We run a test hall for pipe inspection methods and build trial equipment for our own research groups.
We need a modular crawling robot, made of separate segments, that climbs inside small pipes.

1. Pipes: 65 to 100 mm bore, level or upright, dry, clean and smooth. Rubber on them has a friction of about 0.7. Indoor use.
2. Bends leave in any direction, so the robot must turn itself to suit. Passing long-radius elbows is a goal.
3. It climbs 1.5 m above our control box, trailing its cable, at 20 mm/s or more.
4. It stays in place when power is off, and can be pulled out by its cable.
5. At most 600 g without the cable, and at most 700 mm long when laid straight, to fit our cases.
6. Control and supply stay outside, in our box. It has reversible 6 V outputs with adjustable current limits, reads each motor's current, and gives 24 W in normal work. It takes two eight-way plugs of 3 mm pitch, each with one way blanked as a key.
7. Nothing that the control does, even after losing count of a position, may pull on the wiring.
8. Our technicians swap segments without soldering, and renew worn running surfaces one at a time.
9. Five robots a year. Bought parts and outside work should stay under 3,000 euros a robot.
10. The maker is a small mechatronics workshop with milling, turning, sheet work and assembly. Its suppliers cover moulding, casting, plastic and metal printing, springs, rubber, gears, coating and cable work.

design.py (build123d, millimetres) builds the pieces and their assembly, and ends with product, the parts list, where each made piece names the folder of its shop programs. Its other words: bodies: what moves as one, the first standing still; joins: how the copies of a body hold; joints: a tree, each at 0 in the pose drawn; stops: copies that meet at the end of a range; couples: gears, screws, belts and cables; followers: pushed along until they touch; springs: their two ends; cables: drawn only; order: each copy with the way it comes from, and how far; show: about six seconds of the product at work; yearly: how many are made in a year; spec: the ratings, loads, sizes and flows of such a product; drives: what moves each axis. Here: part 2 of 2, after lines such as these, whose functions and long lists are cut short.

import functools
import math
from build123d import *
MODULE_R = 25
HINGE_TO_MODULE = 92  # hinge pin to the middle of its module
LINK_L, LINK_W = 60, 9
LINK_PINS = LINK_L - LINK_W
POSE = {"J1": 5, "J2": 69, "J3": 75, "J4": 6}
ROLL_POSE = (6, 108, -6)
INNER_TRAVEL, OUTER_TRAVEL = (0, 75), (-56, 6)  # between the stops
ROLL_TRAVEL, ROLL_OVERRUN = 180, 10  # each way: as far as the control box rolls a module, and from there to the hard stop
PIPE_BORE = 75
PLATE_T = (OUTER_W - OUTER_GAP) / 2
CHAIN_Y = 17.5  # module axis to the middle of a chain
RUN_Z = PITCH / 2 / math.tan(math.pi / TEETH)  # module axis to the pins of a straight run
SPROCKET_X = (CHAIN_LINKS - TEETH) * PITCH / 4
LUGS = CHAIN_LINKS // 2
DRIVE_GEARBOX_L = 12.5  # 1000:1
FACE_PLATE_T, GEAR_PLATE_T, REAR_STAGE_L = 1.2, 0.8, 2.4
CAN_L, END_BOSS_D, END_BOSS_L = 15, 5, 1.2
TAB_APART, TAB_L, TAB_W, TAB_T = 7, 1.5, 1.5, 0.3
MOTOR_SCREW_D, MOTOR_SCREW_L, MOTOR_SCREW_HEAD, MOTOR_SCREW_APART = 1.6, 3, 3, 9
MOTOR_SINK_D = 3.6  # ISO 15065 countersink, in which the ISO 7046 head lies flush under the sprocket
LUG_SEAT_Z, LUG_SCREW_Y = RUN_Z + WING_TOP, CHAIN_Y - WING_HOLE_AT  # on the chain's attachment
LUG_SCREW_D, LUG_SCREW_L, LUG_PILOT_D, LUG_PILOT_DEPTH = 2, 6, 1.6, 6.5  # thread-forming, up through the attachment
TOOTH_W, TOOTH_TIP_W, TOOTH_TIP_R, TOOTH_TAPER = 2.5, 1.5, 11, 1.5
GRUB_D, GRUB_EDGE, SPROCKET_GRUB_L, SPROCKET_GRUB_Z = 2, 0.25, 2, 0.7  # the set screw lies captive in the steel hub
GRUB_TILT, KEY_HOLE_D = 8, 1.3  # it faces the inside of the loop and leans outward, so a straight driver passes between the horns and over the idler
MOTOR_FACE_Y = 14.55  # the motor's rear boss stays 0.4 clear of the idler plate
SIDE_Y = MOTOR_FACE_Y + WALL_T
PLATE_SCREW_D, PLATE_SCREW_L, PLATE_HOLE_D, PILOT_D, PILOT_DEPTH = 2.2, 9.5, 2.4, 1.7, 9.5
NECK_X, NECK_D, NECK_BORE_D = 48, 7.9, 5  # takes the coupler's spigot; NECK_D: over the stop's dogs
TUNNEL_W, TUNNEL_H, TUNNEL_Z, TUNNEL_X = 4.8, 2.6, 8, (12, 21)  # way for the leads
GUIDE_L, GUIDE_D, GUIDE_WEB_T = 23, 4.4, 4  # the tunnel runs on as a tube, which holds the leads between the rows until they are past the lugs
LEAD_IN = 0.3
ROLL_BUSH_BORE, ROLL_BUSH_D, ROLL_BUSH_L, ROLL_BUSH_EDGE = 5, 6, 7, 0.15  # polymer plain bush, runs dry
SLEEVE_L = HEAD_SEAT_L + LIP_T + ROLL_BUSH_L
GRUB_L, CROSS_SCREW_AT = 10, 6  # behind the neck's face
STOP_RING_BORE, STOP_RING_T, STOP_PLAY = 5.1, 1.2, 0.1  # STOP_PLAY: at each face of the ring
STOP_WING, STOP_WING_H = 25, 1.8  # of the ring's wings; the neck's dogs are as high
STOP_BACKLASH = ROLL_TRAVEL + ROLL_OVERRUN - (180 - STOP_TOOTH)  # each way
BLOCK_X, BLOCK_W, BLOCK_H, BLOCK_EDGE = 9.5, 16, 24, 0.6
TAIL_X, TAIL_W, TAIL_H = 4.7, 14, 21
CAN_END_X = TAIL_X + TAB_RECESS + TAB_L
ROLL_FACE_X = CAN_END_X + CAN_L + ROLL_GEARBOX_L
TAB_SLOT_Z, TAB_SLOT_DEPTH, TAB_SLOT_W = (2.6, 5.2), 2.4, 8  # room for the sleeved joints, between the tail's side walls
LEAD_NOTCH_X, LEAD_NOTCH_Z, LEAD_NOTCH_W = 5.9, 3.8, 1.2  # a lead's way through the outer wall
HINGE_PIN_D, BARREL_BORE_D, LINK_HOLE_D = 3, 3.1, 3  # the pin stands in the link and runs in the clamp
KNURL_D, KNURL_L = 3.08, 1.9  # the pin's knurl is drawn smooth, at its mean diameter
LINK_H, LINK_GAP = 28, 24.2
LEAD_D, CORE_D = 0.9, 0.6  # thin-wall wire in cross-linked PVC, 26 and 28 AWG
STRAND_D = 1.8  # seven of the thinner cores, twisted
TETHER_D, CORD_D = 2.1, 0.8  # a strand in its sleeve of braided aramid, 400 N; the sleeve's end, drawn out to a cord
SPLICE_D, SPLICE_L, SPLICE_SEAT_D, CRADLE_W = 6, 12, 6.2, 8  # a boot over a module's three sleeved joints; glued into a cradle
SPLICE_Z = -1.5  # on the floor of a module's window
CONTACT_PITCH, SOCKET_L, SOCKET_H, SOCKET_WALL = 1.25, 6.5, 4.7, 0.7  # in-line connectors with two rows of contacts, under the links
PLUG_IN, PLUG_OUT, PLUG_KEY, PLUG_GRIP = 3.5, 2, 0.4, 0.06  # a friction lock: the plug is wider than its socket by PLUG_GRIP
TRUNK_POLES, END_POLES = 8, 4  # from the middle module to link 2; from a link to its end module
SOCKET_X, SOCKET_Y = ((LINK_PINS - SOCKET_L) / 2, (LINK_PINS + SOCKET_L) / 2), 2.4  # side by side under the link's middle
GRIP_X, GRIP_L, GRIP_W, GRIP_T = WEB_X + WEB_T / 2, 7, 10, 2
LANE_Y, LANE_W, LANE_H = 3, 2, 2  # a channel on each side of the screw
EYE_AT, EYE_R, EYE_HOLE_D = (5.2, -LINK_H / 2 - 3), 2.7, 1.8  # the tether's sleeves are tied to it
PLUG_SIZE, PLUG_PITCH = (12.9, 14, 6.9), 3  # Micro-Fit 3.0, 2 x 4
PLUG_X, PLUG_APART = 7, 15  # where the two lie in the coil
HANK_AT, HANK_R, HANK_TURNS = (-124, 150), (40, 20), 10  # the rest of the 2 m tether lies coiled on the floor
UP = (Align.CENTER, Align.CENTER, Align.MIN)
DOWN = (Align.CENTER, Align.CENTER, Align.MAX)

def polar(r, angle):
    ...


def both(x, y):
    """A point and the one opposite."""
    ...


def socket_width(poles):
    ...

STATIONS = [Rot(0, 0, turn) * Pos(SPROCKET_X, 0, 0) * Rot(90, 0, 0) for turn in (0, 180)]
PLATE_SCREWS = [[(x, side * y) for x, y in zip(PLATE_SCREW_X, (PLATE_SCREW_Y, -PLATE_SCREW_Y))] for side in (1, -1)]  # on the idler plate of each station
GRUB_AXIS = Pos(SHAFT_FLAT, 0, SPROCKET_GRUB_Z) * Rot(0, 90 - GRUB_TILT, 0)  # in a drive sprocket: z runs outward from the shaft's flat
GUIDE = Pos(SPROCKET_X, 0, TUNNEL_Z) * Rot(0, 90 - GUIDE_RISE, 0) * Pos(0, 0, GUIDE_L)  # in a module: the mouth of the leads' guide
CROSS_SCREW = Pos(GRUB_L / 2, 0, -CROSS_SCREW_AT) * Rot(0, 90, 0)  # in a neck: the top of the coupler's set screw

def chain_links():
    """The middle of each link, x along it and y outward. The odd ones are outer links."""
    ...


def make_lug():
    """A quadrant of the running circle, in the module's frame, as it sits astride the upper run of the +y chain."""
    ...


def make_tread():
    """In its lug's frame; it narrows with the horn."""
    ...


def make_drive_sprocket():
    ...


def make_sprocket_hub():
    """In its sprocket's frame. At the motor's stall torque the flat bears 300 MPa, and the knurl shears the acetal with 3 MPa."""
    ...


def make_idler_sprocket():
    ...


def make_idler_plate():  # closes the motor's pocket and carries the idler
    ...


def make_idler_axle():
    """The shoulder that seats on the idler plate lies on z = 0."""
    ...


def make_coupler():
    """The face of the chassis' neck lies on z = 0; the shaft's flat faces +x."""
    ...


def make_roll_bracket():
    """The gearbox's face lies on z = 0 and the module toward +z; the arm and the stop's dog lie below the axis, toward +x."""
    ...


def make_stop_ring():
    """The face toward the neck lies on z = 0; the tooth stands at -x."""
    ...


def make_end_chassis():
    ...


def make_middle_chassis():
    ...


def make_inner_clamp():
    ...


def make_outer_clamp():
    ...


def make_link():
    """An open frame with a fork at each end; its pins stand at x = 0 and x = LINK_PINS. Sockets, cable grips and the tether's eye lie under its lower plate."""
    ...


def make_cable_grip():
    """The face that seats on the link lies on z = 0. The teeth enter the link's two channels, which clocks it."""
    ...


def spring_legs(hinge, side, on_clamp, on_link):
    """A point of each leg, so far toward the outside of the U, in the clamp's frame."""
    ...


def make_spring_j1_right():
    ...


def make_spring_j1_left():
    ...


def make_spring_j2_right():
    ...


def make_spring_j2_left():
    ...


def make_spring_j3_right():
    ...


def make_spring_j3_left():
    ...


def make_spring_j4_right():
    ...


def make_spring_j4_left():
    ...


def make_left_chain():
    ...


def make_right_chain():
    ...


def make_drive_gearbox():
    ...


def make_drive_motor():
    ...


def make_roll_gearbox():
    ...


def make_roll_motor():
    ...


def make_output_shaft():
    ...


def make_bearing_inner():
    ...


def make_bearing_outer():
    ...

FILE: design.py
def hex_socket(across, depth):
    with BuildPart(mode=Mode.PRIVATE) as key:
        with BuildSketch():
            RegularPolygon(across / 2, 6, major_radius=False)
        extrude(amount=-depth)
    return key.part


def cross_recess(across, depth):
    with BuildPart(mode=Mode.PRIVATE) as recess:
        Box(across, across / 4, depth, align=DOWN)
        Box(across / 4, across, depth, align=DOWN)
    return recess.part


def make_motor_screw():  # ISO 7046 M1.6
    recess = cross_recess(1.5, 0.5)
    with BuildPart() as screw:
        Cone(MOTOR_SCREW_D / 2, MOTOR_SINK_D / 2, (MOTOR_SINK_D - MOTOR_SCREW_D) / 2, align=DOWN)
        Cylinder(MOTOR_SCREW_HEAD / 2, MOTOR_SCREW_L, align=DOWN, mode=Mode.INTERSECT)
        Cylinder(MOTOR_SCREW_D / 2, MOTOR_SCREW_L, align=DOWN)
        add(recess, mode=Mode.SUBTRACT)
    return screw.part


def tapping_screw(diameter, length):  # pan head, thread-forming
    recess, head, tip = cross_recess(0.9 * diameter, 1), 0.83 * diameter, 0.8 * diameter
    with BuildPart() as screw:
        Cylinder(0.95 * diameter, head, align=UP)
        fillet(screw.edges().sort_by(Axis.Z)[-1], 0.35 * diameter)
        Cylinder(diameter / 2, length - tip, align=DOWN)
        with Locations((0, 0, -length)):
            Cone(0.2, diameter / 2, tip, align=UP)
        with Locations((0, 0, head)):
            add(recess, mode=Mode.SUBTRACT)
    return screw.part


def make_plate_screw():
    return tapping_screw(PLATE_SCREW_D, PLATE_SCREW_L)


def make_grip_screw():
    return tapping_screw(PLATE_SCREW_D, PLATE_SCREW_L)


def make_lug_screw():
    return tapping_screw(LUG_SCREW_D, LUG_SCREW_L)


def set_screw(length):  # ISO 4026 M2
    key = hex_socket(0.9, 0.4 * length)
    with BuildPart() as screw:
        Cylinder(GRUB_D / 2, length, align=DOWN)
        chamfer(screw.edges().sort_by(Axis.Z)[0], GRUB_EDGE)
        add(key, mode=Mode.SUBTRACT)
    return screw.part


def make_sprocket_set_screw():
    return set_screw(SPROCKET_GRUB_L)


def make_set_screw():
    return set_screw(GRUB_L)


def make_roll_bush():
    with BuildPart() as bush:
        Cylinder(ROLL_BUSH_D / 2, ROLL_BUSH_L, align=UP)
        chamfer(bush.edges().sort_by(Axis.Z)[0], ROLL_BUSH_EDGE)
        Hole(ROLL_BUSH_BORE / 2)
    return bush.part


def make_hinge_pin():  # the knurl bites into the link's upper plate
    with BuildPart() as pin:
        Cylinder(HINGE_PIN_D / 2, LINK_H, align=UP)
        with Locations((0, 0, LINK_H)):
            Cylinder(KNURL_D / 2, KNURL_L, align=DOWN)
        ends = pin.edges().filter_by(GeomType.CIRCLE).sort_by(Axis.Z)
        chamfer([ends[0], ends[-1]], LEAD_IN)
    return pin.part


def make_splice():
    with BuildPart() as splice:
        Cylinder(SPLICE_D / 2, SPLICE_L, rotation=(0, 90, 0))
    return splice.part


def plug_section(poles, grip=0.0):
    """With its key toward +y."""
    with BuildSketch(mode=Mode.PRIVATE) as section:
        Rectangle(socket_width(poles) - 2 * SOCKET_WALL + grip, SOCKET_H - 2 * SOCKET_WALL)
        with Locations((0, SOCKET_H / 2 - SOCKET_WALL)):
            Rectangle(CONTACT_PITCH, 2 * PLUG_KEY)
    return section.sketch


def socket(poles):  # the mouth lies on z = 0
    section = plug_section(poles)
    with BuildPart() as housing:
        Box(socket_width(poles), SOCKET_H, SOCKET_L, align=DOWN)
        extrude(section, amount=-PLUG_IN, mode=Mode.SUBTRACT)
    return housing.part


def plug(poles):  # in its socket's frame
    section = plug_section(poles, PLUG_GRIP)
    with BuildPart() as housing:
        Box(socket_width(poles) - SOCKET_WALL, SOCKET_H - SOCKET_WALL, PLUG_OUT, align=UP)
        extrude(section, amount=-PLUG_IN)
    return housing.part


def make_trunk_socket():
    return socket(TRUNK_POLES)


def make_trunk_plug():
    return plug(TRUNK_POLES)


def make_end_socket():
    return socket(END_POLES)


def make_end_plug():
    return plug(END_POLES)


def make_tether_plug():  # the leads enter at y = 0
    width, length, height = PLUG_SIZE
    with BuildPart() as housing:
        Box(width, length, height, align=(Align.CENTER, Align.MIN, Align.MIN))
        with Locations((0, length / 4, height)):  # latch and key
            Box(width / 3, length * 3 / 4, 2, align=(Align.CENTER, Align.MIN, Align.MIN))
        with Locations(Pos(0, length, height / 2) * Rot(90, 0, 0)):
            with GridLocations(PLUG_PITCH, PLUG_PITCH, 4, 2):
                Box(1.5, 1.5, length, mode=Mode.SUBTRACT)
    return housing.part


# ---------------------------------------------------------------- where everything stands

FLIP = Rot(180, 0, 0)
INNER_LEFT = Pos(-HINGE_TO_MODULE, 0, MODULE_R)
INNER_RIGHT = Pos(HINGE_TO_MODULE, 0, MODULE_R) * Rot(0, 180, 0)
LINKS = [INNER_LEFT * Rot(0, 0, 180 + POSE["J2"]), INNER_RIGHT * Rot(0, 0, 180 + POSE["J3"])]
CLAMPS = {"J1": LINKS[0] * Pos(LINK_PINS, 0, 0) * Rot(0, 0, POSE["J1"]) * FLIP, "J2": INNER_LEFT,
          "J3": INNER_RIGHT, "J4": LINKS[1] * Pos(LINK_PINS, 0, 0) * Rot(0, 0, POSE["J4"]) * FLIP}
MODULES = [CLAMPS["J1"] * Pos(HINGE_TO_MODULE, 0, 0) * Rot(0, 180, 0) * Rot(ROLL_POSE[0], 0, 0),  # an end module's +x points to its hinge
           Pos(0, 0, MODULE_R) * Rot(ROLL_POSE[1], 0, 0),
           CLAMPS["J4"] * Pos(HINGE_TO_MODULE, 0, 0) * Rot(0, 0, 180) * Rot(ROLL_POSE[2], 0, 0)]
COUPLERS = [MODULES[0], MODULES[1] * Rot(0, 0, 180), MODULES[1], MODULES[2]]  # at J1 to J4
ENDS = [module * station for module in MODULES for station in STATIONS]  # drive motor k stands at ENDS[k] and drives chain k

DRIVE_MOTORS = [end * Pos(0, 0, MOTOR_FACE_Y) for end in ENDS]
DRIVE_SHAFTS = [place * Rot(0, 0, 180) for place in DRIVE_MOTORS]  # the flat faces the inside of the loop
DRIVE_SPROCKETS = [place * Pos(0, 0, CHAIN_Y - MOTOR_FACE_Y) for place in DRIVE_SHAFTS]
SPROCKET_GRUB = GRUB_AXIS * Pos(0, 0, SPROCKET_GRUB_L + (GRUB_D / 2 - GRUB_EDGE) * math.tan(math.radians(GRUB_TILT)))  # the rim of its point bites into the flat
IDLERS = [end * FLIP * Pos(0, 0, CHAIN_Y) for end in ENDS]
ROLL_MOTORS = [place * Pos(ROLL_FACE_X, 0, 0) * Rot(0, 90, 0) for place in CLAMPS.values()]
ROLL_SHAFTS = [place * Pos(HINGE_TO_MODULE - ROLL_FACE_X, 0, 0) * Rot(0, -90, 0) * Rot(0, 0, 180) for place in COUPLERS]
PINS = [Pos(place.position) * Pos(0, 0, -LINK_H / 2) for place in CLAMPS.values()]
NECKS = [place * Pos(NECK_X, 0, 0) * Rot(0, 90, 0) for place in COUPLERS]
BRACKETS = [place * Rot(0, 0, turn) for place, turn in zip(ROLL_MOTORS, (180, 0, 180, 0))]  # every arm lies under its gearbox
STOP_RINGS = [place * Pos(0, 0, STOP_WING_H + STOP_PLAY) * Rot(0, 0, side * ROLL_POSE[1]) for place, side in zip(NECKS, (0, 1, -1, 0))]  # tooth up

CHAINS, LUG_PLACES = [], []
for module in MODULES:
    for row in (-1, 1):  # right chain, left chain
        CHAINS.append(module * Pos(0, row * CHAIN_Y, 0) * Rot(90, 0, 0))
        for outer_link in chain_links()[1::2]:
            LUG_PLACES.append(CHAINS[-1] * outer_link * Rot(0, 0 if row > 0 else 180, 0) * Rot(-90, 0, 0) * Pos(0, -CHAIN_Y, -RUN_Z))

UPRIGHT, OUTWARD = [LINKS[0], LINKS[1] * FLIP], (-1, 1)  # the links with z up, and the y that points out of the U
SPLICES = [module * Pos(0, 0, SPLICE_Z) for module in MODULES]
TRUNK_SOCKET = UPRIGHT[1] * Pos(SOCKET_X[0], -OUTWARD[1] * SOCKET_Y, -(LINK_H + socket_width(TRUNK_POLES)) / 2) * Rot(0, -90, 0)
END_SOCKETS = [link * Pos(SOCKET_X[1], out * SOCKET_Y, -(LINK_H + SOCKET_H) / 2) * Rot(0, 90, 0) for link, out in zip(UPRIGHT, OUTWARD)]
GRIPS = [link * Pos(x, 0, -LINK_H / 2 - LANE_H) for link in UPRIGHT for x in (GRIP_X, LINK_PINS - GRIP_X)]
PLUGS = [Pos(*HANK_AT, 0) * Rot(0, 0, -90) * Pos(x, -3, 0) for x in (PLUG_X, PLUG_X - PLUG_APART)]


def point(place, x=0.0, y=0.0, z=0.0):
    return (place * Pos(x, y, z)).position


def way(place, x=0.0, y=0.0, z=0.0):
    return point(place, x, y, z) - place.position


if __name__ == "__main__":
    lug, tread, lug_screw, left_chain, right_chain = make_lug(), make_tread(), make_lug_screw(), make_left_chain(), make_right_chain()
    end_chassis, link, inner_clamp, outer_clamp = make_end_chassis(), make_link(), make_inner_clamp(), make_outer_clamp()

    drive_sprocket, idler_sprocket, idler_plate, idler_axle = make_drive_sprocket(), make_idler_sprocket(), make_idler_plate(), make_idler_axle()
    drive_gearbox, drive_motor, roll_gearbox, roll_motor = make_drive_gearbox(), make_drive_motor(), make_roll_gearbox(), make_roll_motor()
    drive_shaft, roll_shaft, bearing_inner, bearing_outer = make_output_shaft(), make_output_shaft(), make_bearing_inner(), make_bearing_outer()
    motor_screw, plate_screw, hinge_pin = make_motor_screw(), make_plate_screw(), make_hinge_pin()
    sprocket_hub, coupler = make_sprocket_hub(), make_coupler()
    sprocket_set_screw, set_screw_in_coupler = make_sprocket_set_screw(), make_set_screw()
    roll_bracket, roll_bush, stop_ring = make_roll_bracket(), make_roll_bush(), make_stop_ring()
    splice, end_socket, end_plug, tether_plug = make_splice(), make_end_socket(), make_end_plug(), make_tether_plug()
    cable_grip, grip_screw = make_cable_grip(), make_grip_screw()
    assembly = Compound(children=[
        MODULES[0] * end_chassis,  # End chassis-1
        MODULES[1] * make_middle_chassis(),  # Middle chassis-1
        MODULES[2] * end_chassis,  # End chassis-2
        *[place * drive_gearbox for place in DRIVE_MOTORS],  # Drive gearbox
        *[place * drive_motor for place in DRIVE_MOTORS],  # Drive motor
        *[place * drive_shaft for place in DRIVE_SHAFTS],  # Drive shaft
        *[end * Pos(x, y, SIDE_Y) * motor_screw for end in ENDS for x, y in both(MOTOR_SCREW_APART / 2, 0)],  # Motor screw
        *[place * drive_sprocket for place in DRIVE_SPROCKETS],  # Drive sprocket
        *[place * sprocket_hub for place in DRIVE_SPROCKETS],  # Sprocket hub
        *[place * SPROCKET_GRUB * sprocket_set_screw for place in DRIVE_SPROCKETS],  # Sprocket set screw
        *[end * FLIP * Pos(0, 0, MOTOR_FACE_Y) * idler_plate for end in ENDS],  # Idler plate
        *[end * FLIP * Pos(x, y, SIDE_Y) * plate_screw for end, screws in zip(ENDS, 3 * PLATE_SCREWS) for x, y in screws],  # Plate screw
        *[end * FLIP * Pos(0, 0, SIDE_Y) * idler_axle for end in ENDS],  # Idler axle
        *[place * Pos(0, 0, -TOOTH_W / 2) * bearing_inner for place in IDLERS],  # Bearing inner ring
        *[place * Pos(0, 0, -TOOTH_W / 2) * bearing_outer for place in IDLERS],  # Bearing outer ring
        *[place * idler_sprocket for place in IDLERS],  # Idler sprocket
        *[place * right_chain for place in CHAINS[::2]],  # Right chain
        *[place * left_chain for place in CHAINS[1::2]],  # Left chain
        *[place * lug for place in LUG_PLACES],  # Lug
        *[place * tread for place in LUG_PLACES],  # Tread
        *[place * Pos(0, LUG_SCREW_Y, LUG_SEAT_Z - PLATE_T) * FLIP * lug_screw for place in LUG_PLACES],  # Lug screw
        *[place * coupler for place in NECKS],  # Coupler
        *[place * CROSS_SCREW * set_screw_in_coupler for place in NECKS],  # Set screw
        *[place * roll_bracket for place in BRACKETS],  # Roll bracket
        *[place * Pos(0, 0, SLEEVE_L - ROLL_BUSH_L) * roll_bush for place in BRACKETS],  # Roll bush
        *[place * stop_ring for place in STOP_RINGS],  # Stop ring
        *[place * roll_gearbox for place in ROLL_MOTORS],  # Roll gearbox
        *[place * roll_motor for place in ROLL_MOTORS],  # Roll motor
        *[place * roll_shaft for place in ROLL_SHAFTS],  # Roll shaft
        *[CLAMPS[hinge] * outer_clamp for hinge in ("J1", "J4")],  # Outer clamp
        *[CLAMPS[hinge] * inner_clamp for hinge in ("J2", "J3")],  # Inner clamp
        *[place * link for place in UPRIGHT],  # Link
        *[place * hinge_pin for place in PINS],  # Hinge pin
        CLAMPS["J1"] * make_spring_j1_right(),  # Spring J1 right-1
        CLAMPS["J1"] * make_spring_j1_left(),  # Spring J1 left-1
        CLAMPS["J2"] * make_spring_j2_right(),  # Spring J2 right-1
        CLAMPS["J2"] * make_spring_j2_left(),  # Spring J2 left-1
        CLAMPS["J3"] * make_spring_j3_right(),  # Spring J3 right-1
        CLAMPS["J3"] * make_spring_j3_left(),  # Spring J3 left-1
        CLAMPS["J4"] * make_spring_j4_right(),  # Spring J4 right-1
        CLAMPS["J4"] * make_spring_j4_left(),  # Spring J4 left-1
        *[place * splice for place in SPLICES],  # Splice
        TRUNK_SOCKET * make_trunk_socket(),  # Trunk socket-1
        TRUNK_SOCKET * make_trunk_plug(),  # Trunk plug-1
        *[place * end_socket for place in END_SOCKETS],  # End socket
        *[place * end_plug for place in END_SOCKETS],  # End plug
        *[place * cable_grip for place in GRIPS],  # Cable grip
        *[place * Pos(0, 0, -GRIP_T) * FLIP * grip_screw for place in GRIPS],  # Grip screw
        *[place * tether_plug for place in PLUGS],  # Tether plug
    ])


# ---------------------------------------------------------------- the product

def copies(piece, *numbers):
    return [f"{piece}-{n}" for n in numbers]


def of_chain(piece, k):
    """The 16 lugs, treads or screws of chain k (1 to 6)."""
    return copies(piece, *range(LUGS * (k - 1) + 1, LUGS * k + 1))


def chain_copy(k):
    return f"{'Right' if k % 2 else 'Left'} chain-{(k + 1) // 2}"


def facing(k):
    """The other motor of the same module: chain k runs on the idler behind it."""
    return k + 1 if k % 2 else k - 1


def springs_at(hinge):
    return [f"Spring {hinge} {hand}-1" for hand in ("right", "left")]


def female(d, pitch, start, end):
    return {"male": False, "d": d, "pitch": pitch, "from": start, "to": end}


def hinge_joint(name, on, moves, place, axis, **more):
    return {"name": name, "type": "hinge", "on": on, "moves": moves, "at": place.position, "axis": way(place, *axis), **more}


def put(names, place=None, direction=(0, 0, 1), travel=30):
    step = {"put": [names] if isinstance(names, str) else names}
    return step if place is None else {**step, "from": way(place, *direction), "travel": travel}


CHASSIS = ("End chassis-1", "Middle chassis-1", "End chassis-2")
CLAMP_COPY = {"J1": "Outer clamp-1", "J2": "Inner clamp-1", "J3": "Inner clamp-2", "J4": "Outer clamp-2"}
LINK_AT = {"J1": 1, "J2": 1, "J3": 2, "J4": 2}
MODULE_AT = {"J1": 1, "J2": 2, "J3": 2, "J4": 3}
TRAVEL = {"J1": OUTER_TRAVEL, "J2": INNER_TRAVEL, "J3": INNER_TRAVEL, "J4": OUTER_TRAVEL}
DRIVE_UNIT = "micro metal gear motor N20 HP, 6 V 2.4 W, 1000:1, 32 rpm, 1.6 A and 0.88 N m at stall"
ROLL_UNIT = "micro metal gear motor N20 HP, 6 V 2.4 W, 298:1, 100 rpm, 1.6 A and 0.49 N m at stall"
FACE_THREADS = [female(MOTOR_SCREW_D, 0.35, [x, y, 0], [x, y, -FACE_PLATE_T]) for x, y in both(MOTOR_SCREW_APART / 2, 0)]

pieces = {
    "End chassis": {"folder": "end_chassis", "material": "PA12", "finish": "black plastic"},
    "Middle chassis": {"folder": "middle_chassis", "material": "PA12", "finish": "black plastic"},
    "Lug": {"folder": "lug", "material": "PA12", "finish": "#a9b2b8 plastic"},
    "Tread": {"folder": "tread", "material": "rubber NR", "finish": "#a9b2b8 rubber"},
    "Drive sprocket": {"folder": "drive_sprocket", "material": "acetal (POM)", "finish": "white plastic"},
    "Sprocket hub": {"folder": "sprocket_hub", "material": "free-cutting steel 11SMnPb30", "finish": "zinc steel"},
    "Coupler": {"folder": "coupler", "material": "free-cutting steel 11SMnPb30", "finish": "blackened steel"},
    "Roll bracket": {"folder": "roll_bracket", "material": "aluminium 7075-T6", "finish": "black anodised"},
    "Stop ring": {"folder": "stop_ring", "material": "free-cutting steel 11SMnPb30", "finish": "blackened steel"},
    "Idler sprocket": {"folder": "idler_sprocket", "material": "acetal (POM)", "finish": "white plastic"},
    "Idler plate": {"folder": "idler_plate", "material": "steel DC01", "finish": "blackened steel"},
    "Idler axle": {"folder": "idler_axle", "material": "stainless steel 303", "finish": "stainless steel"},
    "Inner clamp": {"folder": "inner_clamp", "material": "PA12", "finish": "black plastic"},
    "Outer clamp": {"folder": "outer_clamp", "material": "PA12", "finish": "black plastic"},
    "Link": {"folder": "link", "material": "PA12", "finish": "black plastic"},
    "Cable grip": {"folder": "cable_grip", "material": "PA12", "finish": "black plastic"},
    **{f"Spring {hinge} {hand}": {"folder": f"spring_{hinge.lower()}_{hand}", "material": "spring steel", "finish": "blackened steel", "flexible": True}
       for hinge in POSE for hand in ("right", "left")},
    **{f"{hand} chain": {"bought": f"roller chain 04B-1, 32 pitches, riveted endless, A1 and D1 attachments on every outer link, {hand.lower()}-hand",
                         "material": "steel", "finish": "blackened steel", "grams": 26} for hand in ("Left", "Right")},
    "Drive gearbox": {"bought": DRIVE_UNIT, "material": "brass", "finish": "brass", "grams": 3, "threads": FACE_THREADS},
    "Drive motor": {"bought": DRIVE_UNIT, "material": "steel", "finish": "zinc steel", "grams": 6.8},
    "Drive shaft": {"bought": DRIVE_UNIT, "material": "steel", "finish": "steel", "grams": 0.7},
    "Roll gearbox": {"bought": ROLL_UNIT, "material": "brass", "finish": "brass", "grams": 2.7},
    "Roll motor": {"bought": ROLL_UNIT, "material": "steel", "finish": "zinc steel", "grams": 6.1},
    "Roll shaft": {"bought": ROLL_UNIT, "material": "steel", "finish": "steel", "grams": 0.7},
    "Bearing inner ring": {"bought": "BEARING 683"},
    "Bearing outer ring": {"bought": "BEARING 683"},
    "Lug screw": {"bought": f"TAPPING {LUG_SCREW_D}x{LUG_SCREW_L}", "finish": "blackened steel"},
    "Motor screw": {"bought": "countersunk screw ISO 7046 M1.6 x 3", "material": "steel", "finish": "blackened steel", "grams": 0.06,
                    "threads": [{"male": True, "d": MOTOR_SCREW_D, "pitch": 0.35, "from": [0, 0, -1], "to": [0, 0, -MOTOR_SCREW_L]}]},
    "Plate screw": {"bought": f"TAPPING {PLATE_SCREW_D}x{PLATE_SCREW_L}", "finish": "blackened steel"},
    "Grip screw": {"bought": f"TAPPING {PLATE_SCREW_D}x{PLATE_SCREW_L}", "finish": "blackened steel"},
    "Sprocket set screw": {"bought": f"ISO4026 M2x{SPROCKET_GRUB_L}"},
    "Set screw": {"bought": f"ISO4026 M2x{GRUB_L}"},
    "Roll bush": {"bought": f"polymer plain bush {ROLL_BUSH_BORE} x {ROLL_BUSH_D} x {ROLL_BUSH_L}, iglidur G, self-lubricating, 80 MPa",
                  "material": "pa66", "finish": "dark grey plastic", "grams": 0.09},
    "Hinge pin": {"bought": f"knurled pin {HINGE_PIN_D} x {LINK_H}, straight knurl at one end", "material": "steel", "finish": "steel", "grams": 1.55},
    "Splice": {"bought": f"heat-shrink breakout boot {SPLICE_D} x {SPLICE_L}, glue-lined, for up to 20 insulated cores", "material": "polyolefin", "finish": "black plastic", "grams": 0.5},
    **{f"{name} {half}": {"bought": f"keyed in-line {half}, {CONTACT_PITCH} mm pitch, {poles} crimp contacts, 2 A", "material": "pa66", "finish": "black plastic", "grams": 0.2}
       for name, poles in (("Trunk", TRUNK_POLES), ("End", END_POLES)) for half in ("socket", "plug")},
    "Tether plug": {"bought": "keyed power plug Micro-Fit 43025-0800, 8 contacts, 6 V DC supply, 5 A", "material": "pa66", "finish": "black plastic", "grams": 1},
}

bodies = {f"clamp {hinge}": [CLAMP_COPY[hinge], f"Roll gearbox-{hinge[1]}", f"Roll motor-{hinge[1]}", f"Roll bracket-{hinge[1]}", f"Roll bush-{hinge[1]}", *springs_at(hinge)]
          for hinge in ("J2", "J1", "J3", "J4")}
bodies["clamp J2"] += copies("Tether plug", 1, 2)
bodies |= {f"link {n}": [f"{piece}-{n}" for piece in ("Link", "End socket", "End plug")]
           + [copy for piece in ("Hinge pin", "Cable grip", "Grip screw") for copy in copies(piece, 2 * n - 1, 2 * n)] for n in (1, 2)}
bodies["link 2"] += ["Trunk socket-1", "Trunk plug-1"]
bodies |= {f"module {n}": [name, f"Splice-{n}"] for n, name in enumerate(CHASSIS, 1)}
joins = [[f"Splice-{n}", name, "glue"] for n, name in enumerate(CHASSIS, 1)]
for name, k, n in (("End", 1, 1), ("End", 2, 2), ("Trunk", 1, 2)):
    joins += [[f"{name} socket-{k}", f"Link-{n}", "glue"], [f"{name} plug-{k}", f"{name} socket-{k}", "press"]]
stops, springs, couples, followers, drives = [], [], [], [], []

joints = [
    hinge_joint("J2", "clamp J2", "link 1", CLAMPS["J2"], (0, 0, 1)),
    hinge_joint("J1", "link 1", "clamp J1", CLAMPS["J1"], (0, 0, -1)),
    hinge_joint("roll 1", "clamp J1", "module 1", ROLL_MOTORS[0], (0, 0, -1)),
    hinge_joint("roll 2 left", "clamp J2", "module 2", ROLL_MOTORS[1], (0, 0, 1)),
    hinge_joint("roll 2 right", "module 2", "clamp J3", ROLL_MOTORS[2], (0, 0, 1)),
    hinge_joint("J3", "clamp J3", "link 2", CLAMPS["J3"], (0, 0, 1)),
    hinge_joint("J4", "link 2", "clamp J4", CLAMPS["J4"], (0, 0, -1)),
    hinge_joint("roll 3", "clamp J4", "module 3", ROLL_MOTORS[3], (0, 0, 1)),
]
ROLL_JOINT = {"J1": "roll 1", "J2": "roll 2 left", "J3": "roll 2 right", "J4": "roll 3"}
ROLL_STOPS = {name: [side * (ROLL_TRAVEL + ROLL_OVERRUN) - posed for side in (-1, 1)]
              for name, posed in zip(ROLL_JOINT.values(), (ROLL_POSE[0], 0, 0, -ROLL_POSE[2]))}
for joint in joints:
    name = joint["name"]
    joint["range"] = [angle - POSE[name] for angle in TRAVEL[name]] if name in POSE else ROLL_STOPS[name]

for n, hinge in enumerate(POSE, 1):
    link_body, link_copy = f"link {LINK_AT[hinge]}", f"Link-{LINK_AT[hinge]}"
    module, frame, ring = f"module {MODULE_AT[hinge]}", CHASSIS[MODULE_AT[hinge] - 1], f"stop ring {n}"
    bodies[module] += [f"Roll shaft-{n}", f"Coupler-{n}", f"Set screw-{n}"]
    bodies[ring] = [f"Stop ring-{n}"]
    joins += [[f"Hinge pin-{n}", link_copy, "press"], [f"Roll bush-{n}", f"Roll bracket-{n}", "press"],
              [f"Roll bracket-{n}", CLAMP_COPY[hinge], "glue"], [f"Roll motor-{n}", CLAMP_COPY[hinge], "glue"]]  # epoxy; a worn roll motor is changed with its clamp
    ring_stops = [angle - side * STOP_BACKLASH for side, angle in zip((-1, 1), ROLL_STOPS[ROLL_JOINT[hinge]])]
    joints.append(hinge_joint(ring, f"clamp {hinge}", ring, STOP_RINGS[n - 1], (0, 0, 1 if n == 1 else -1), range=ring_stops))
    followers.append({"joint": ring, "between": [f"Stop ring-{n}", frame], "pushed": True})
    stops += [{"joint": ring, "at": angle, "between": [f"Stop ring-{n}", f"Roll bracket-{n}"]} for angle in ring_stops]
    stops += [{"joint": ROLL_JOINT[hinge], "at": angle, "between": [f"Stop ring-{n}", f"Roll bracket-{n}"]} for angle in ROLL_STOPS[ROLL_JOINT[hinge]]]
    stops += [{"joint": hinge, "at": angle - POSE[hinge], "between": [link_copy, CLAMP_COPY[hinge]]} for angle in TRAVEL[hinge]]
    for copy, side in zip(springs_at(hinge), (1, -1)):
        on_block, on_web = (point(CLAMPS[hinge], *at) for at in spring_legs(hinge, side, BLOCK_W / 2, LINK_W / 2))
        springs.append({"copy": copy, "from": [f"clamp {hinge}", on_block], "to": [link_body, on_web]})
    # rated: a quarter of the stall torque. peak: the stall torque, which hubs and couplers bear; in use the box limits it (see the wiring).
    drives.append({"joint": ROLL_JOINT[hinge], "by": [f"Roll gearbox-{n}", f"Roll shaft-{n}"], "rated": 0.12, "peak": 0.49, "speed": 600})

for k in range(1, 7):
    module, other = f"module {(k + 1) // 2}", facing(k)
    bodies[module] += [f"{piece}-{k}" for piece in ("Drive gearbox", "Drive motor", "Idler plate", "Idler axle", "Bearing inner ring")]
    bodies[module] += copies("Motor screw", 2 * k - 1, 2 * k) + copies("Plate screw", 2 * k - 1, 2 * k)
    bodies[module] += [chain_copy(k), *of_chain("Lug", k), *of_chain("Tread", k), *of_chain("Lug screw", k)]
    joins += [[*pair, "glue"] for pair in zip(of_chain("Tread", k), of_chain("Lug", k))]  # primer and rubber-toughened cyanoacrylate
    bodies[f"sprocket {k}"] = [f"{piece}-{k}" for piece in ("Drive sprocket", "Sprocket hub", "Drive shaft", "Sprocket set screw")]
    bodies[f"idler {k}"] = [f"Idler sprocket-{other}", f"Bearing outer ring-{other}"]
    joins += [[f"Idler axle-{k}", f"Idler plate-{k}", "press"], [f"Bearing inner ring-{k}", f"Idler axle-{k}", "press"],
              [f"Bearing outer ring-{k}", f"Idler sprocket-{k}", "press"], [f"Sprocket hub-{k}", f"Drive sprocket-{k}", "press"]]
    across = 1 if k % 2 else -1  # both chains of a module count the same way round
    joints += [hinge_joint(f"chain {k}", module, f"sprocket {k}", DRIVE_SPROCKETS[k - 1], (0, 0, across)),
               hinge_joint(f"idler {k}", module, f"idler {k}", IDLERS[other - 1], (0, 0, across))]
    couples.append({"follows": f"idler {k}", "drive": f"chain {k}", "between": [f"Idler sprocket-{other}", f"Drive sprocket-{k}"], "belt": chain_copy(k)})
    drives.append({"joint": f"chain {k}", "by": [f"Drive gearbox-{k}", f"Drive shaft-{k}"], "rated": 0.22, "peak": 0.88, "speed": 192})


def idler_steps(k):
    place = IDLERS[k - 1]
    return [put(f"Idler sprocket-{k}"), put([f"Bearing inner ring-{k}", f"Bearing outer ring-{k}"], place, (0, 0, -1), 8),
            put(f"Idler axle-{k}", place, travel=10), put(f"Idler plate-{k}", place, (0, 0, -1), 5)]


def sprocket_steps(k):
    place = DRIVE_SPROCKETS[k - 1]
    return [put(f"Sprocket hub-{k}"), put(f"Sprocket set screw-{k}", place * GRUB_AXIS, travel=5), put(f"Drive sprocket-{k}", place, travel=6)]


def track_steps(k):
    """On the bench the bare endless chain is looped over its two sprockets. A lug then goes astride each outer link and is screwed to it from inside the loop."""
    runs = {}  # the lugs of a straight run go on together
    for name, place in zip(of_chain("Lug", k), LUG_PLACES[LUGS * (k - 1):]):
        runs.setdefault(tuple(round(v, 2) + 0.0 for v in way(place, z=1)), (place, []))[1].append(name)
    steps = [{"group": f"sprocket {k}", "steps": sprocket_steps(k)}, {"group": f"idler {k}", "steps": idler_steps(facing(k))},
             put([f"@sprocket {k}", f"@idler {k}"]), {"put": [chain_copy(k)], "in_place": "wound"}]
    for place, names in sorted(runs.values(), key=lambda run: len(run[1])):
        steps += [put(names, place, travel=12), put([name.replace("Lug", "Tread") for name in names], place, (0, 1, 1), 8),
                  put([name.replace("Lug", "Lug screw") for name in names], place, (0, 0, -1), LUG_SCREW_L + 1)]
    return steps


def module_steps(n):
    steps = [put(CHASSIS[n - 1])]
    for k in (2 * n - 1, 2 * n):
        steps += [put([f"Drive gearbox-{k}", f"Drive motor-{k}", f"Drive shaft-{k}"], ENDS[k - 1], (0, 0, -1), 45),
                  put(copies("Motor screw", 2 * k - 1, 2 * k), ENDS[k - 1], travel=12)]
    steps.append({"put": [f"Splice-{n}"], "path": [way(MODULES[n - 1], z=SPLICE_SEAT_D / 2 + 0.1), way(MODULES[n - 1], y=20)]})
    for k in (2 * n - 1, 2 * n):  # the whole track slides on from the side; its idler plate is screwed down, and its set screw is tightened through the sprocket
        steps += [{"group": f"track {k}", "steps": track_steps(k)}, put(f"@track {k}", ENDS[k - 1], travel=16),
                  put(copies("Plate screw", 2 * facing(k) - 1, 2 * facing(k)), ENDS[k - 1], travel=20)]
    return steps


def clamp_steps(hinge):
    n, place = int(hinge[1]), CLAMPS[hinge]
    right, left = springs_at(hinge)
    return [put(CLAMP_COPY[hinge]), put([f"Roll gearbox-{n}", f"Roll motor-{n}", f"Roll shaft-{n}"], place, (1, 0, 0), 20),
            put(f"Coupler-{n}", place, (1, 0, 0), 12),
            {"group": f"bracket {n}", "steps": [put(f"Roll bracket-{n}"), put(f"Roll bush-{n}", place, (1, 0, 0), 10)]}, put(f"@bracket {n}", place, (1, 0, 0), 50),
            put(right, place, travel=14), put(left, place, (0, 0, -1), 14)]


def link_steps(n):
    steps = [put(f"Link-{n}")]
    for hinge in POSE:
        if LINK_AT[hinge] == n:
            steps += [{"group": f"clamp {hinge}", "steps": clamp_steps(hinge)}, put(f"@clamp {hinge}", LINKS[n - 1], (0, 1, 0), 25),  # the legs slip in behind their posts
                      put(f"Hinge pin-{hinge[1]}", Pos(), travel=LINK_H + 4)]
    sockets = [f"End socket-{n}"] + (["Trunk socket-1"] if n == 2 else [])
    return steps + [put(name, Pos(), (0, 0, -1), 10) for name in sockets]


def roll_steps(n, group):
    """The stop ring goes onto the coupler with its tooth up; the module's neck follows, and is screwed through from between the rows of lugs."""
    return [put(f"Stop ring-{n}", BRACKETS[n - 1], travel=15), put(f"@{group}", BRACKETS[n - 1], travel=15), put(f"Set screw-{n}", NECKS[n - 1] * CROSS_SCREW)]


# Set screws and motor screws go in with medium threadlocker. Each module and each link is wired on the bench; they then only plug together, and the grips go on.
order = [{"group": f"module {n}", "steps": module_steps(n)} for n in (1, 2, 3)] + [{"group": f"link {n}", "steps": link_steps(n)} for n in (1, 2)]
order += [{"group": "left half", "steps": [put("@link 1"), *roll_steps(1, "module 1"), *roll_steps(2, "module 2")]},
          put("@link 2"), *roll_steps(4, "module 3"), *roll_steps(3, "left half")]
order += [put("Trunk plug-1", TRUNK_SOCKET, travel=4), *[put(f"End plug-{n}", END_SOCKETS[n - 1], travel=4) for n in (1, 2)],
          put(copies("Cable grip", 1, 2, 3, 4), Pos(), (0, 0, -1), 5), put(copies("Grip screw", 1, 2, 3, 4), Pos(), (0, 0, -1), 12),
          put(copies("Tether plug", 1, 2), Pos())]


# ---------------------------------------------------------------- wiring

def route(body, place, *spots):
    return [(body, point(place, *spot)) for spot in spots]


def on_clamp(hinge, *spots):
    """Spots as (from the pin, outward, up)."""
    up = way(CLAMPS[hinge], z=1).Z
    return route(f"clamp {hinge}", CLAMPS[hinge], *[(x, y, up * z) for x, y, z in spots])


def on_link(n, *spots):
    """Spots as (from the inner pin, outward, up)."""
    return route(f"link {n}", UPRIGHT[n - 1], *[(x, OUTWARD[n - 1] * y, z) for x, y, z in spots])


def lead(colour, spots, d=LEAD_D):
    through = []
    for k, (body, at) in enumerate(spots):
        runs = [(q - p).normalized() for (_, p), (_, q) in zip(spots[max(k - 1, 0):k + 1], spots[max(k - 1, 0) + 1:k + 2])]
        through.append([body, at, sum(runs, Vector()).normalized()])
    return {"d": d, "finish": f"{colour} plastic", "through": through}


def out_of_module(n, end, y=0.0, z=0.0):
    """From a module's splice through its tunnel to the mouth of the guide; y and z: the lead's place in the bundle."""
    spine = [(SPLICE_L / 2, SPLICE_Z + 1.3), (9.5, 0.9), (16.5, 6), (23, TUNNEL_Z - 0.1), (30, TUNNEL_Z)]
    spine += [(spot.X, spot.Z) for spot in (point(GUIDE, z=-back) for back in (GUIDE_L - 3, 3, 0))]
    return route(f"module {n}", MODULES[n - 1], *[(end * x, y, height + z) for x, height in spine])


def through_grip(n, middle, lane, y=0.0, z=0.0):
    """Along a link's outer (lane 1) or inner (-1) channel, away from the inner hinge; y and z: the lead's place in the bundle."""
    return on_link(n, *[(middle + along * GRIP_L / 2, lane * LANE_Y + y, z - (LINK_H + STRAND_D) / 2) for along in (-1, 0, 1)])


def from_tab(hinge, pole):
    """From a roll motor's upper or lower tab, out of its slot and down the outer side of the clamp."""
    drop = [(6.4, 10.3, 0.5), (6.4, 10.3, -6), (6, 10.3, -10)] if pole > 0 else [(5.6, 10.8, -5.6), (5.2, 11.6, -10)]
    return on_clamp(hinge, (CAN_END_X - TAB_L / 2, TAB_W / 2, pole * TAB_APART / 2), *[(LEAD_NOTCH_X, y, pole * LEAD_NOTCH_Z) for y in (TAB_SLOT_W / 2, TAIL_W / 2)], *drop)


def trunk(hinge, end):
    """From the middle module into a service loop under the clamp, which pays out 40 mm as the module rolls."""
    loop = [(29, -10.4, -4), (23.5, -10.4, -8.3), (19.5, -10, -14.5), (13, -8, -18.5), (7.5, 0, -18.5), (14.5, 7.5, -15.5), (22, 0.5, -13.2), (16, -6.4, -13.4)]
    return out_of_module(2, end) + on_clamp(hinge, *loop)


def contact(y, poles, row, column):
    """Outward and up, for a contact of the connector that lies at y under a link; row 0 is next to the link."""
    return y + column * CONTACT_PITCH / 2, -(LINK_H + socket_width(poles)) / 2 + ((poles / 2 - 1) / 2 - row) * CONTACT_PITCH


def u_turn(x, toward, start, end):
    """Half a circle between two places (outward, up) at x along a link; it bulges toward +x (1) or -x (-1)."""
    middle, half = (Vector(end) + Vector(start)) / 2, (Vector(end) - Vector(start)) / 2
    return [(x + toward * half.length * spot.Y, *tuple(middle - half * spot.X)[:2]) for spot in (polar(1, angle) for angle in range(0, 181, 45))]


def hank(z, plug, way_in):
    """The coiled rest of a tether strand, and its way into its plug."""
    (x, y), (outer, inner), steps = HANK_AT, HANK_R, 8 * HANK_TURNS
    turns = [Vector(x, y, z) + polar(outer + (inner - outer) * k / steps, 180 - 45 * k) for k in range(steps - 1)]
    return route("clamp J2", Pos(), *turns) + route("clamp J2", plug, *way_in, (0, 0, PLUG_SIZE[2] / 2))


def box_loop(z, k):
    """The loop on a tether's sleeve that hangs on the box's hook. It leaves the hank's innermost turn at spot k and lies across the coil."""
    outer, inner = HANK_R
    half = [(outer + (inner - outer) * k / (8 * HANK_TURNS), 1, z), (18.3, 1.5, 3.6), (20.5, 2.5, 6), (30, 4, 5.6), (45, 4, 5.6)]
    back = [(x, -y, up) for x, y, up in reversed(half)]
    return route("clamp J2", Pos(*HANK_AT, 0) * Rot(0, 0, 180 - 45 * k), *half, (50, 0, 5.6), *back)

# Supply: +8 and -8 V about COMMON, 10 A a pole, feeds the control box, which is off the robot and left out. A latching stop button cuts both poles.
# The box has a 3 A power amplifier for each of the ten motors, which gives -6 to +6 V through a slow 1 A fuse and a tether core of its own.
# Each amplifier's current limit is set to 0.5 A on a chain drive (0.23 N m, 24 N in the chain) and 0.7 A on a roll drive (0.2 N m),
# which the gears bear; a motor that stays half a second at its limit stops all ten. Cores and contacts bear the full 1.6 A of a stalled motor.
# The box counts the commutator ripple of each motor's current, 1788 pulses a turn of a roll shaft. It rolls the four roll motors in step, stops them at ROLL_TRAVEL,
# and reverses a module's chains when its other run meets the wall. Before a run it homes each roll joint on a hard stop, at a tenth of full speed, and it creeps
# likewise toward each end of the travel. If a count has drifted, that joint meets its stop while its leads are still slack, and the box counts anew from there.
# The tether is two strands of seven cores, 2 m long. Each has a plug whose eighth pole is blanked, at a different place, as a key.
#   Plug 1, unbroken to the splice of module 2: its two chain drives, and COMMON, which divides there. Four cores run on through the boot, with three of COMMON,
#     to the trunk connector of link 2, and from it to the roll motors at J3 and J4 and, by the end connector, to the chain drives of module 3 (orange, yellow).
#   Plug 2, unbroken to link 1: both tabs of the roll motors at J1 and J2 and, by the end connector, the chain drives of module 1 (black, blue) and their COMMON.
#   COMMON goes to the unmarked tab of every motor. The motors face each other in pairs, so their currents cancel in it. The links carry no splice.
# The leads are soldered to the tabs and sleeved, and bonded into the guides with epoxy. There are no brakes, encoders, sensors or boards on the robot.
cables = []
REAR_Y = DRIVE_GEARBOX_L + CAN_L + TAB_L / 2 - MOTOR_FACE_Y
for n, module in enumerate(MODULES, 1):
    for turn in (0, 180):
        place, near, far, face = module * Rot(0, 0, turn), SPROCKET_X - TAB_APART / 2, SPROCKET_X + TAB_APART / 2, SPLICE_L / 2
        cables.append(lead("red", route(f"module {n}", place, (near, REAR_Y, -0.5), (24, 13.5, -0.55), (15, 13.2, -0.55), (11, 9.5, -1.4), (9.8, 3.8, -2.2), (face, 1.5, -2.4))))
        cables.append(lead("black", route(f"module {n}", place, (far, REAR_Y, TAB_W / 2), (35.5, REAR_Y, 2.6), (SPROCKET_X, REAR_Y, 3.6), (30.3, REAR_Y, 2.5), (27, 13.6, 0.7),
                                          (23, 13.4, 0.6), (15.3, 13.3, 0.6), (12, 9.8, 0), (11.4, 3.4, -2), (9.2, 0.2, -3), (face, -0.3, -3.2))))

OUTER_GRIP_X, END_CONTACTS = LINK_PINS - GRIP_X, ((0, 1), (0, -1), (1, -1))
cables.append(lead("black", trunk("J3", 1) + on_clamp("J3", (10.5, -5.4, -14.3), (6, -4.4, -15), (2.4, -5.7, -15)) + through_grip(2, GRIP_X, -1)
                   + on_link(2, (SOCKET_X[0] - PLUG_OUT, -SOCKET_Y, -16)), STRAND_D))
cables.append(lead("black", trunk("J2", -1) + on_clamp("J2", (10.3, -3.8, -14), (6.8, 2.2, -14.7), (1.3, 4.3, -15), (-3.4, 0, -15)) + through_grip(1, GRIP_X, 1)
                   + on_link(1, (19.3, 4.8, -15), (21, 9, -15.5), (18.8, 13.2, -16), (13, 14.5, -16.3), (7, 13.2, -16.5)), STRAND_D))
cables.append(lead("black", on_clamp("J2", (4.5, 7, -19), (4, 1, -19.8), (2.6, -3.6, -16.6)) + through_grip(1, GRIP_X, -1), STRAND_D))
TETHER_ROOTS = cables[-2]["through"][-1][:2], cables[-1]["through"][0][:2]

# Behind the inner grip of link 1, and behind the trunk socket of link 2, the seven cores fan out to the end socket and to the two roll motors.
for n, inner, outer in ((1, "J2", "J1"), (2, "J3", "J4")):
    for k, (row, column) in enumerate(END_CONTACTS):
        y, z = contact(SOCKET_Y, END_POLES, row, column)
        if n == 1:
            fan = through_grip(1, GRIP_X, -1, 0.6 - 0.3 * k, 0.3 - 0.4 * k)[-1:] + on_link(1, (17.2 + 0.4 * k, -1.5 - 0.5 * k, -15 - 0.7 * k), (20.3, y - 0.9, z))
        else:
            start = contact(-SOCKET_Y, TRUNK_POLES, 1 + k, 1)
            under = 4.6 - 1.4 * k, -21.2 - 0.4 * k
            fan = on_link(2, *u_turn(SOCKET_X[1], 1, start, under), *u_turn(SOCKET_X[0], -1, under, (y, z))[:-1])
        cables.append(lead("black", fan + on_link(n, (SOCKET_X[0], y, z)), CORE_D))
    for pole in (1, -1):
        if n == 1:
            onward = through_grip(1, GRIP_X, -1, pole * 0.3 - 0.3, 0.45)[-1:] + on_link(1, (25, pole * 0.3 - 3.2, -14.9))
            back = (through_grip(1, GRIP_X, -1, pole * 0.3 - 0.3, -0.4)[-1:]
                    + on_link(1, (19 - pole * 0.35, -2.9 + pole * 0.3, -16.9), (18.3 - pole * 0.35, 1.5, -19), (15 - pole * 0.35, 6.4 - pole * 0.35, -18), (8, 6.6 - pole * 0.35, -16.4)))
        else:
            onward = on_link(2, (SOCKET_X[1], *contact(-SOCKET_Y, TRUNK_POLES, 0, pole)))
            start = contact(-SOCKET_Y, TRUNK_POLES, 2.5 + pole / 2, -1)
            back = (on_link(2, *u_turn(SOCKET_X[1], 1, start, (-pole * 0.5, -23.4)), (21.5, 3.4 - pole * 0.5, -23.2), (18.6, 5.6 - pole * 0.4, -20), (17.2, 4.6 - pole * 0.35, -16))
                    + through_grip(2, GRIP_X, 1, -pole * 0.35, 0.3)[::-1])
        cables.append(lead("black", onward + through_grip(n, OUTER_GRIP_X, -1, pole * 0.35, 0.3) + on_link(n, (47, pole * 0.35 - 2.6, -15.6), (LINK_PINS + 1, 2, -17.6 + pole * 0.4))
                           + on_clamp(outer, (5, 8 - pole / 2, -15 + pole / 2)) + from_tab(outer, pole)[::-1], CORE_D))
        cables.append(lead("black", back + on_link(n, (2, 6.6 - pole * 0.35, -15.4 + pole * 0.35)) + on_clamp(inner, (1.5, 8.6 - pole / 2, -14)) + from_tab(inner, pole)[::-1], CORE_D))

# Each strand of the tether runs in an aramid sleeve, whose end is tied to the eye of link 1; the cores go on slack from there to the grip.
# The sleeves take the tether's weight and the 19 N that drag a stopped robot out. At the plugs they end in a knot for the hand.
# 110 mm before its plug each has a 40 mm loop, for a hook on the box at most 50 mm from either plug, so that the loops come taut before the cores.
for colour, root, side, z, plug_place, way_in, floor in (
        ("#3a2622", TETHER_ROOTS[0], 1, TETHER_D / 2, PLUGS[0], [(12.5, -6.5, 1.3), (6.5, -11, 1.8), (0.7, -6.5, 2.7)],
         [(-105, 6, 8.3), (-112, 17, 8), (-129, 28, 5), (-149, 48, 2), (-160, 63, 1.4), (-163, 85, 1.2), (-163, 110, 1.1)]),
        ("black", TETHER_ROOTS[1], -1, 3 * TETHER_D / 2, PLUGS[1], [(16, -17, 3.4), (6, -15, 3.4), (1, -9, 3.4), (0, -3, 3.4)],
         [(-85.5, 13, 9.5), (-88, 20, 15.5), (-97, 26, 18), (-112, 30.5, 15), (-138, 38, 5), (-155, 52, 4.3), (-160, 70, 4), (-153, 100, 3.2), (-159, 125, 3.2)])):
    cables.append(lead(colour, [root] + route(root[0], Pos(), floor[0]) + route("clamp J2", Pos(), *floor[1:]) + hank(z, plug_place, way_in), TETHER_D))
    cables.append(lead("#c8b040", box_loop(z, 73 if side > 0 else 74), CORD_D))
    x, z = EYE_AT[0] - side * CORD_D / 2, EYE_AT[1]
    hitch = [(x, 4, z - 0.9), (x, 1.8, z - 0.1), (x, -1.8, z - 0.1), (x, -3.8, z - 2), (x, -1.5, z - 4), (x, 2, z - 3.7), (x, 5, z - 2.2)]
    cables.append(lead("#c8b040", [root] + on_link(1, *[(x, side * y, z) for x, y, z in hitch]), CORD_D))

# The end modules' leads stand off their links in loops, which pay out as the modules roll, and reach their plugs through the outer grips.
# COMMON has its loop under the clamp
COMMON_LOOP = [(29, 2.5, 8.4), (24.5, 8.5, 4), (21, 11, -6), (21, 7, -14), (20, -1, -15), (13, -5, -16), (8, 1, -19.5), (8, 11, -19), (4, 15, -17.5)]
IN_BUNDLE = ((0.5, 0.35), (-0.5, 0.35), (0, -0.45))
for colour, n, k, beside, loop in (
        ("black", 1, 0, [(29, 2.5, 9.6), (22, 9.5, 7), (13, 11, 5.5), (4, 9.5, 5)],
         [(46, 8, 5), (35.5, 12, 4), (25, 19.5, 3), (22.5, 26.5, 2), (27, 32.5, -1), (28, 31, -6.5), (26, 24, -9), (36, 15, -13), (44.5, 11.5, -14.3)]),
        ("#2a7fb0", 1, 1, [(29, 1.5, 10.8), (22, 9, 8.4), (13, 10, 6.6), (4, 8.8, 6.2)],
         [(45, 6.5, 6), (33.5, 7, 4.5), (25.5, 16, 3.5), (18, 24.5, 2.5), (15.5, 27, -1.5), (18, 24.5, -6), (28, 17, -11), (38, 15.8, -15), (45, 12.7, -14.7)]),
        ("black", 1, 2, COMMON_LOOP, []),
        ("#f07030", 2, 0, [(29, -3, 10), (25, -11, 8), (14, -20, 6), (2, -21, 6), (-6, -15, 6)],
         [(44.4, -6, 6), (44.6, 4, 6), (44.5, 14, 5), (43, 24, 3.5), (41, 35, 3), (42.5, 41, 2), (43, 45, -2.5), (43, 41, -7), (42.5, 33, -9), (46.5, 18, -13.5)]),
        ("#d8c030", 2, 1, [(29, -3.5, 8), (23, -15, 5), (14, -24, -1), (7, -27, -6), (4, -21, -11), (5, -12, -14), (4, 0, -20.5)],
         [(51, 11, -20), (47, 19, -11), (43, 25, -8.5), (41.5, 28.5, -12.5), (42.5, 25, -16.5), (47, 17, -15.5)]),
        ("black", 2, 2, COMMON_LOOP, [])):
    hinge, module = ("J1", 1) if n == 1 else ("J4", 3)
    (y, z), grip_z = IN_BUNDLE[k], IN_BUNDLE[k][1] - (LINK_H + STRAND_D) / 2
    cables.append(lead(colour, out_of_module(module, 1, -y, z) + on_clamp(hinge, *beside) + on_link(n, *loop, (48.5 - y, 7.5, grip_z), (46.3 - y / 2, LANE_Y + y + 0.8, grip_z))
                       + through_grip(n, OUTER_GRIP_X, 1, y, z)[::-1] + on_link(n, (SOCKET_X[1] + PLUG_OUT, *contact(SOCKET_Y, END_POLES, *END_CONTACTS[k])))))

PIPE_ANGLE = round(math.degrees(math.asin((PIPE_BORE - 2 * MODULE_R) / LINK_PINS)))
DRIVING_ROLL = 40
in_pipe = {hinge: (PIPE_ANGLE if TRAVEL[hinge] == INNER_TRAVEL else -PIPE_ANGLE) - POSE[hinge] for hinge in POSE}


def driven(angle):
    return {f"chain {k}": angle if k > 2 else -angle for k in range(1, 7)}


def rolled(angle):
    return {joint: angle for joint in ROLL_JOINT.values()}


product = {
    "name": "Three-module omni-crawler pipe climber",
    "yearly": 5,
    "pieces": pieces,
    "bodies": bodies,
    "joins": joins,
    "joints": joints,
    "stops": stops,
    "couples": couples,
    "followers": followers,
    "springs": springs,
    "drives": drives,
    "cables": cables,
    "order": order,
    "show": [{"move": in_pipe, "seconds": 1}, {"move": rolled(DRIVING_ROLL), "seconds": 0.4}, {"move": driven(360), "seconds": 1.9, "steady": True},
             {"move": rolled(DRIVING_ROLL - 180), "seconds": 0.7}, {"move": driven(0), "seconds": 1.9, "steady": True},
             {"move": {**rolled(0), **{hinge: 0 for hinge in POSE}}, "seconds": 1}],
    "spec": {"grams": 490, "volts": 6, "watts": 24},  # three modules of 150 g and two links of 20 g; ten motors at 0.4 A
}
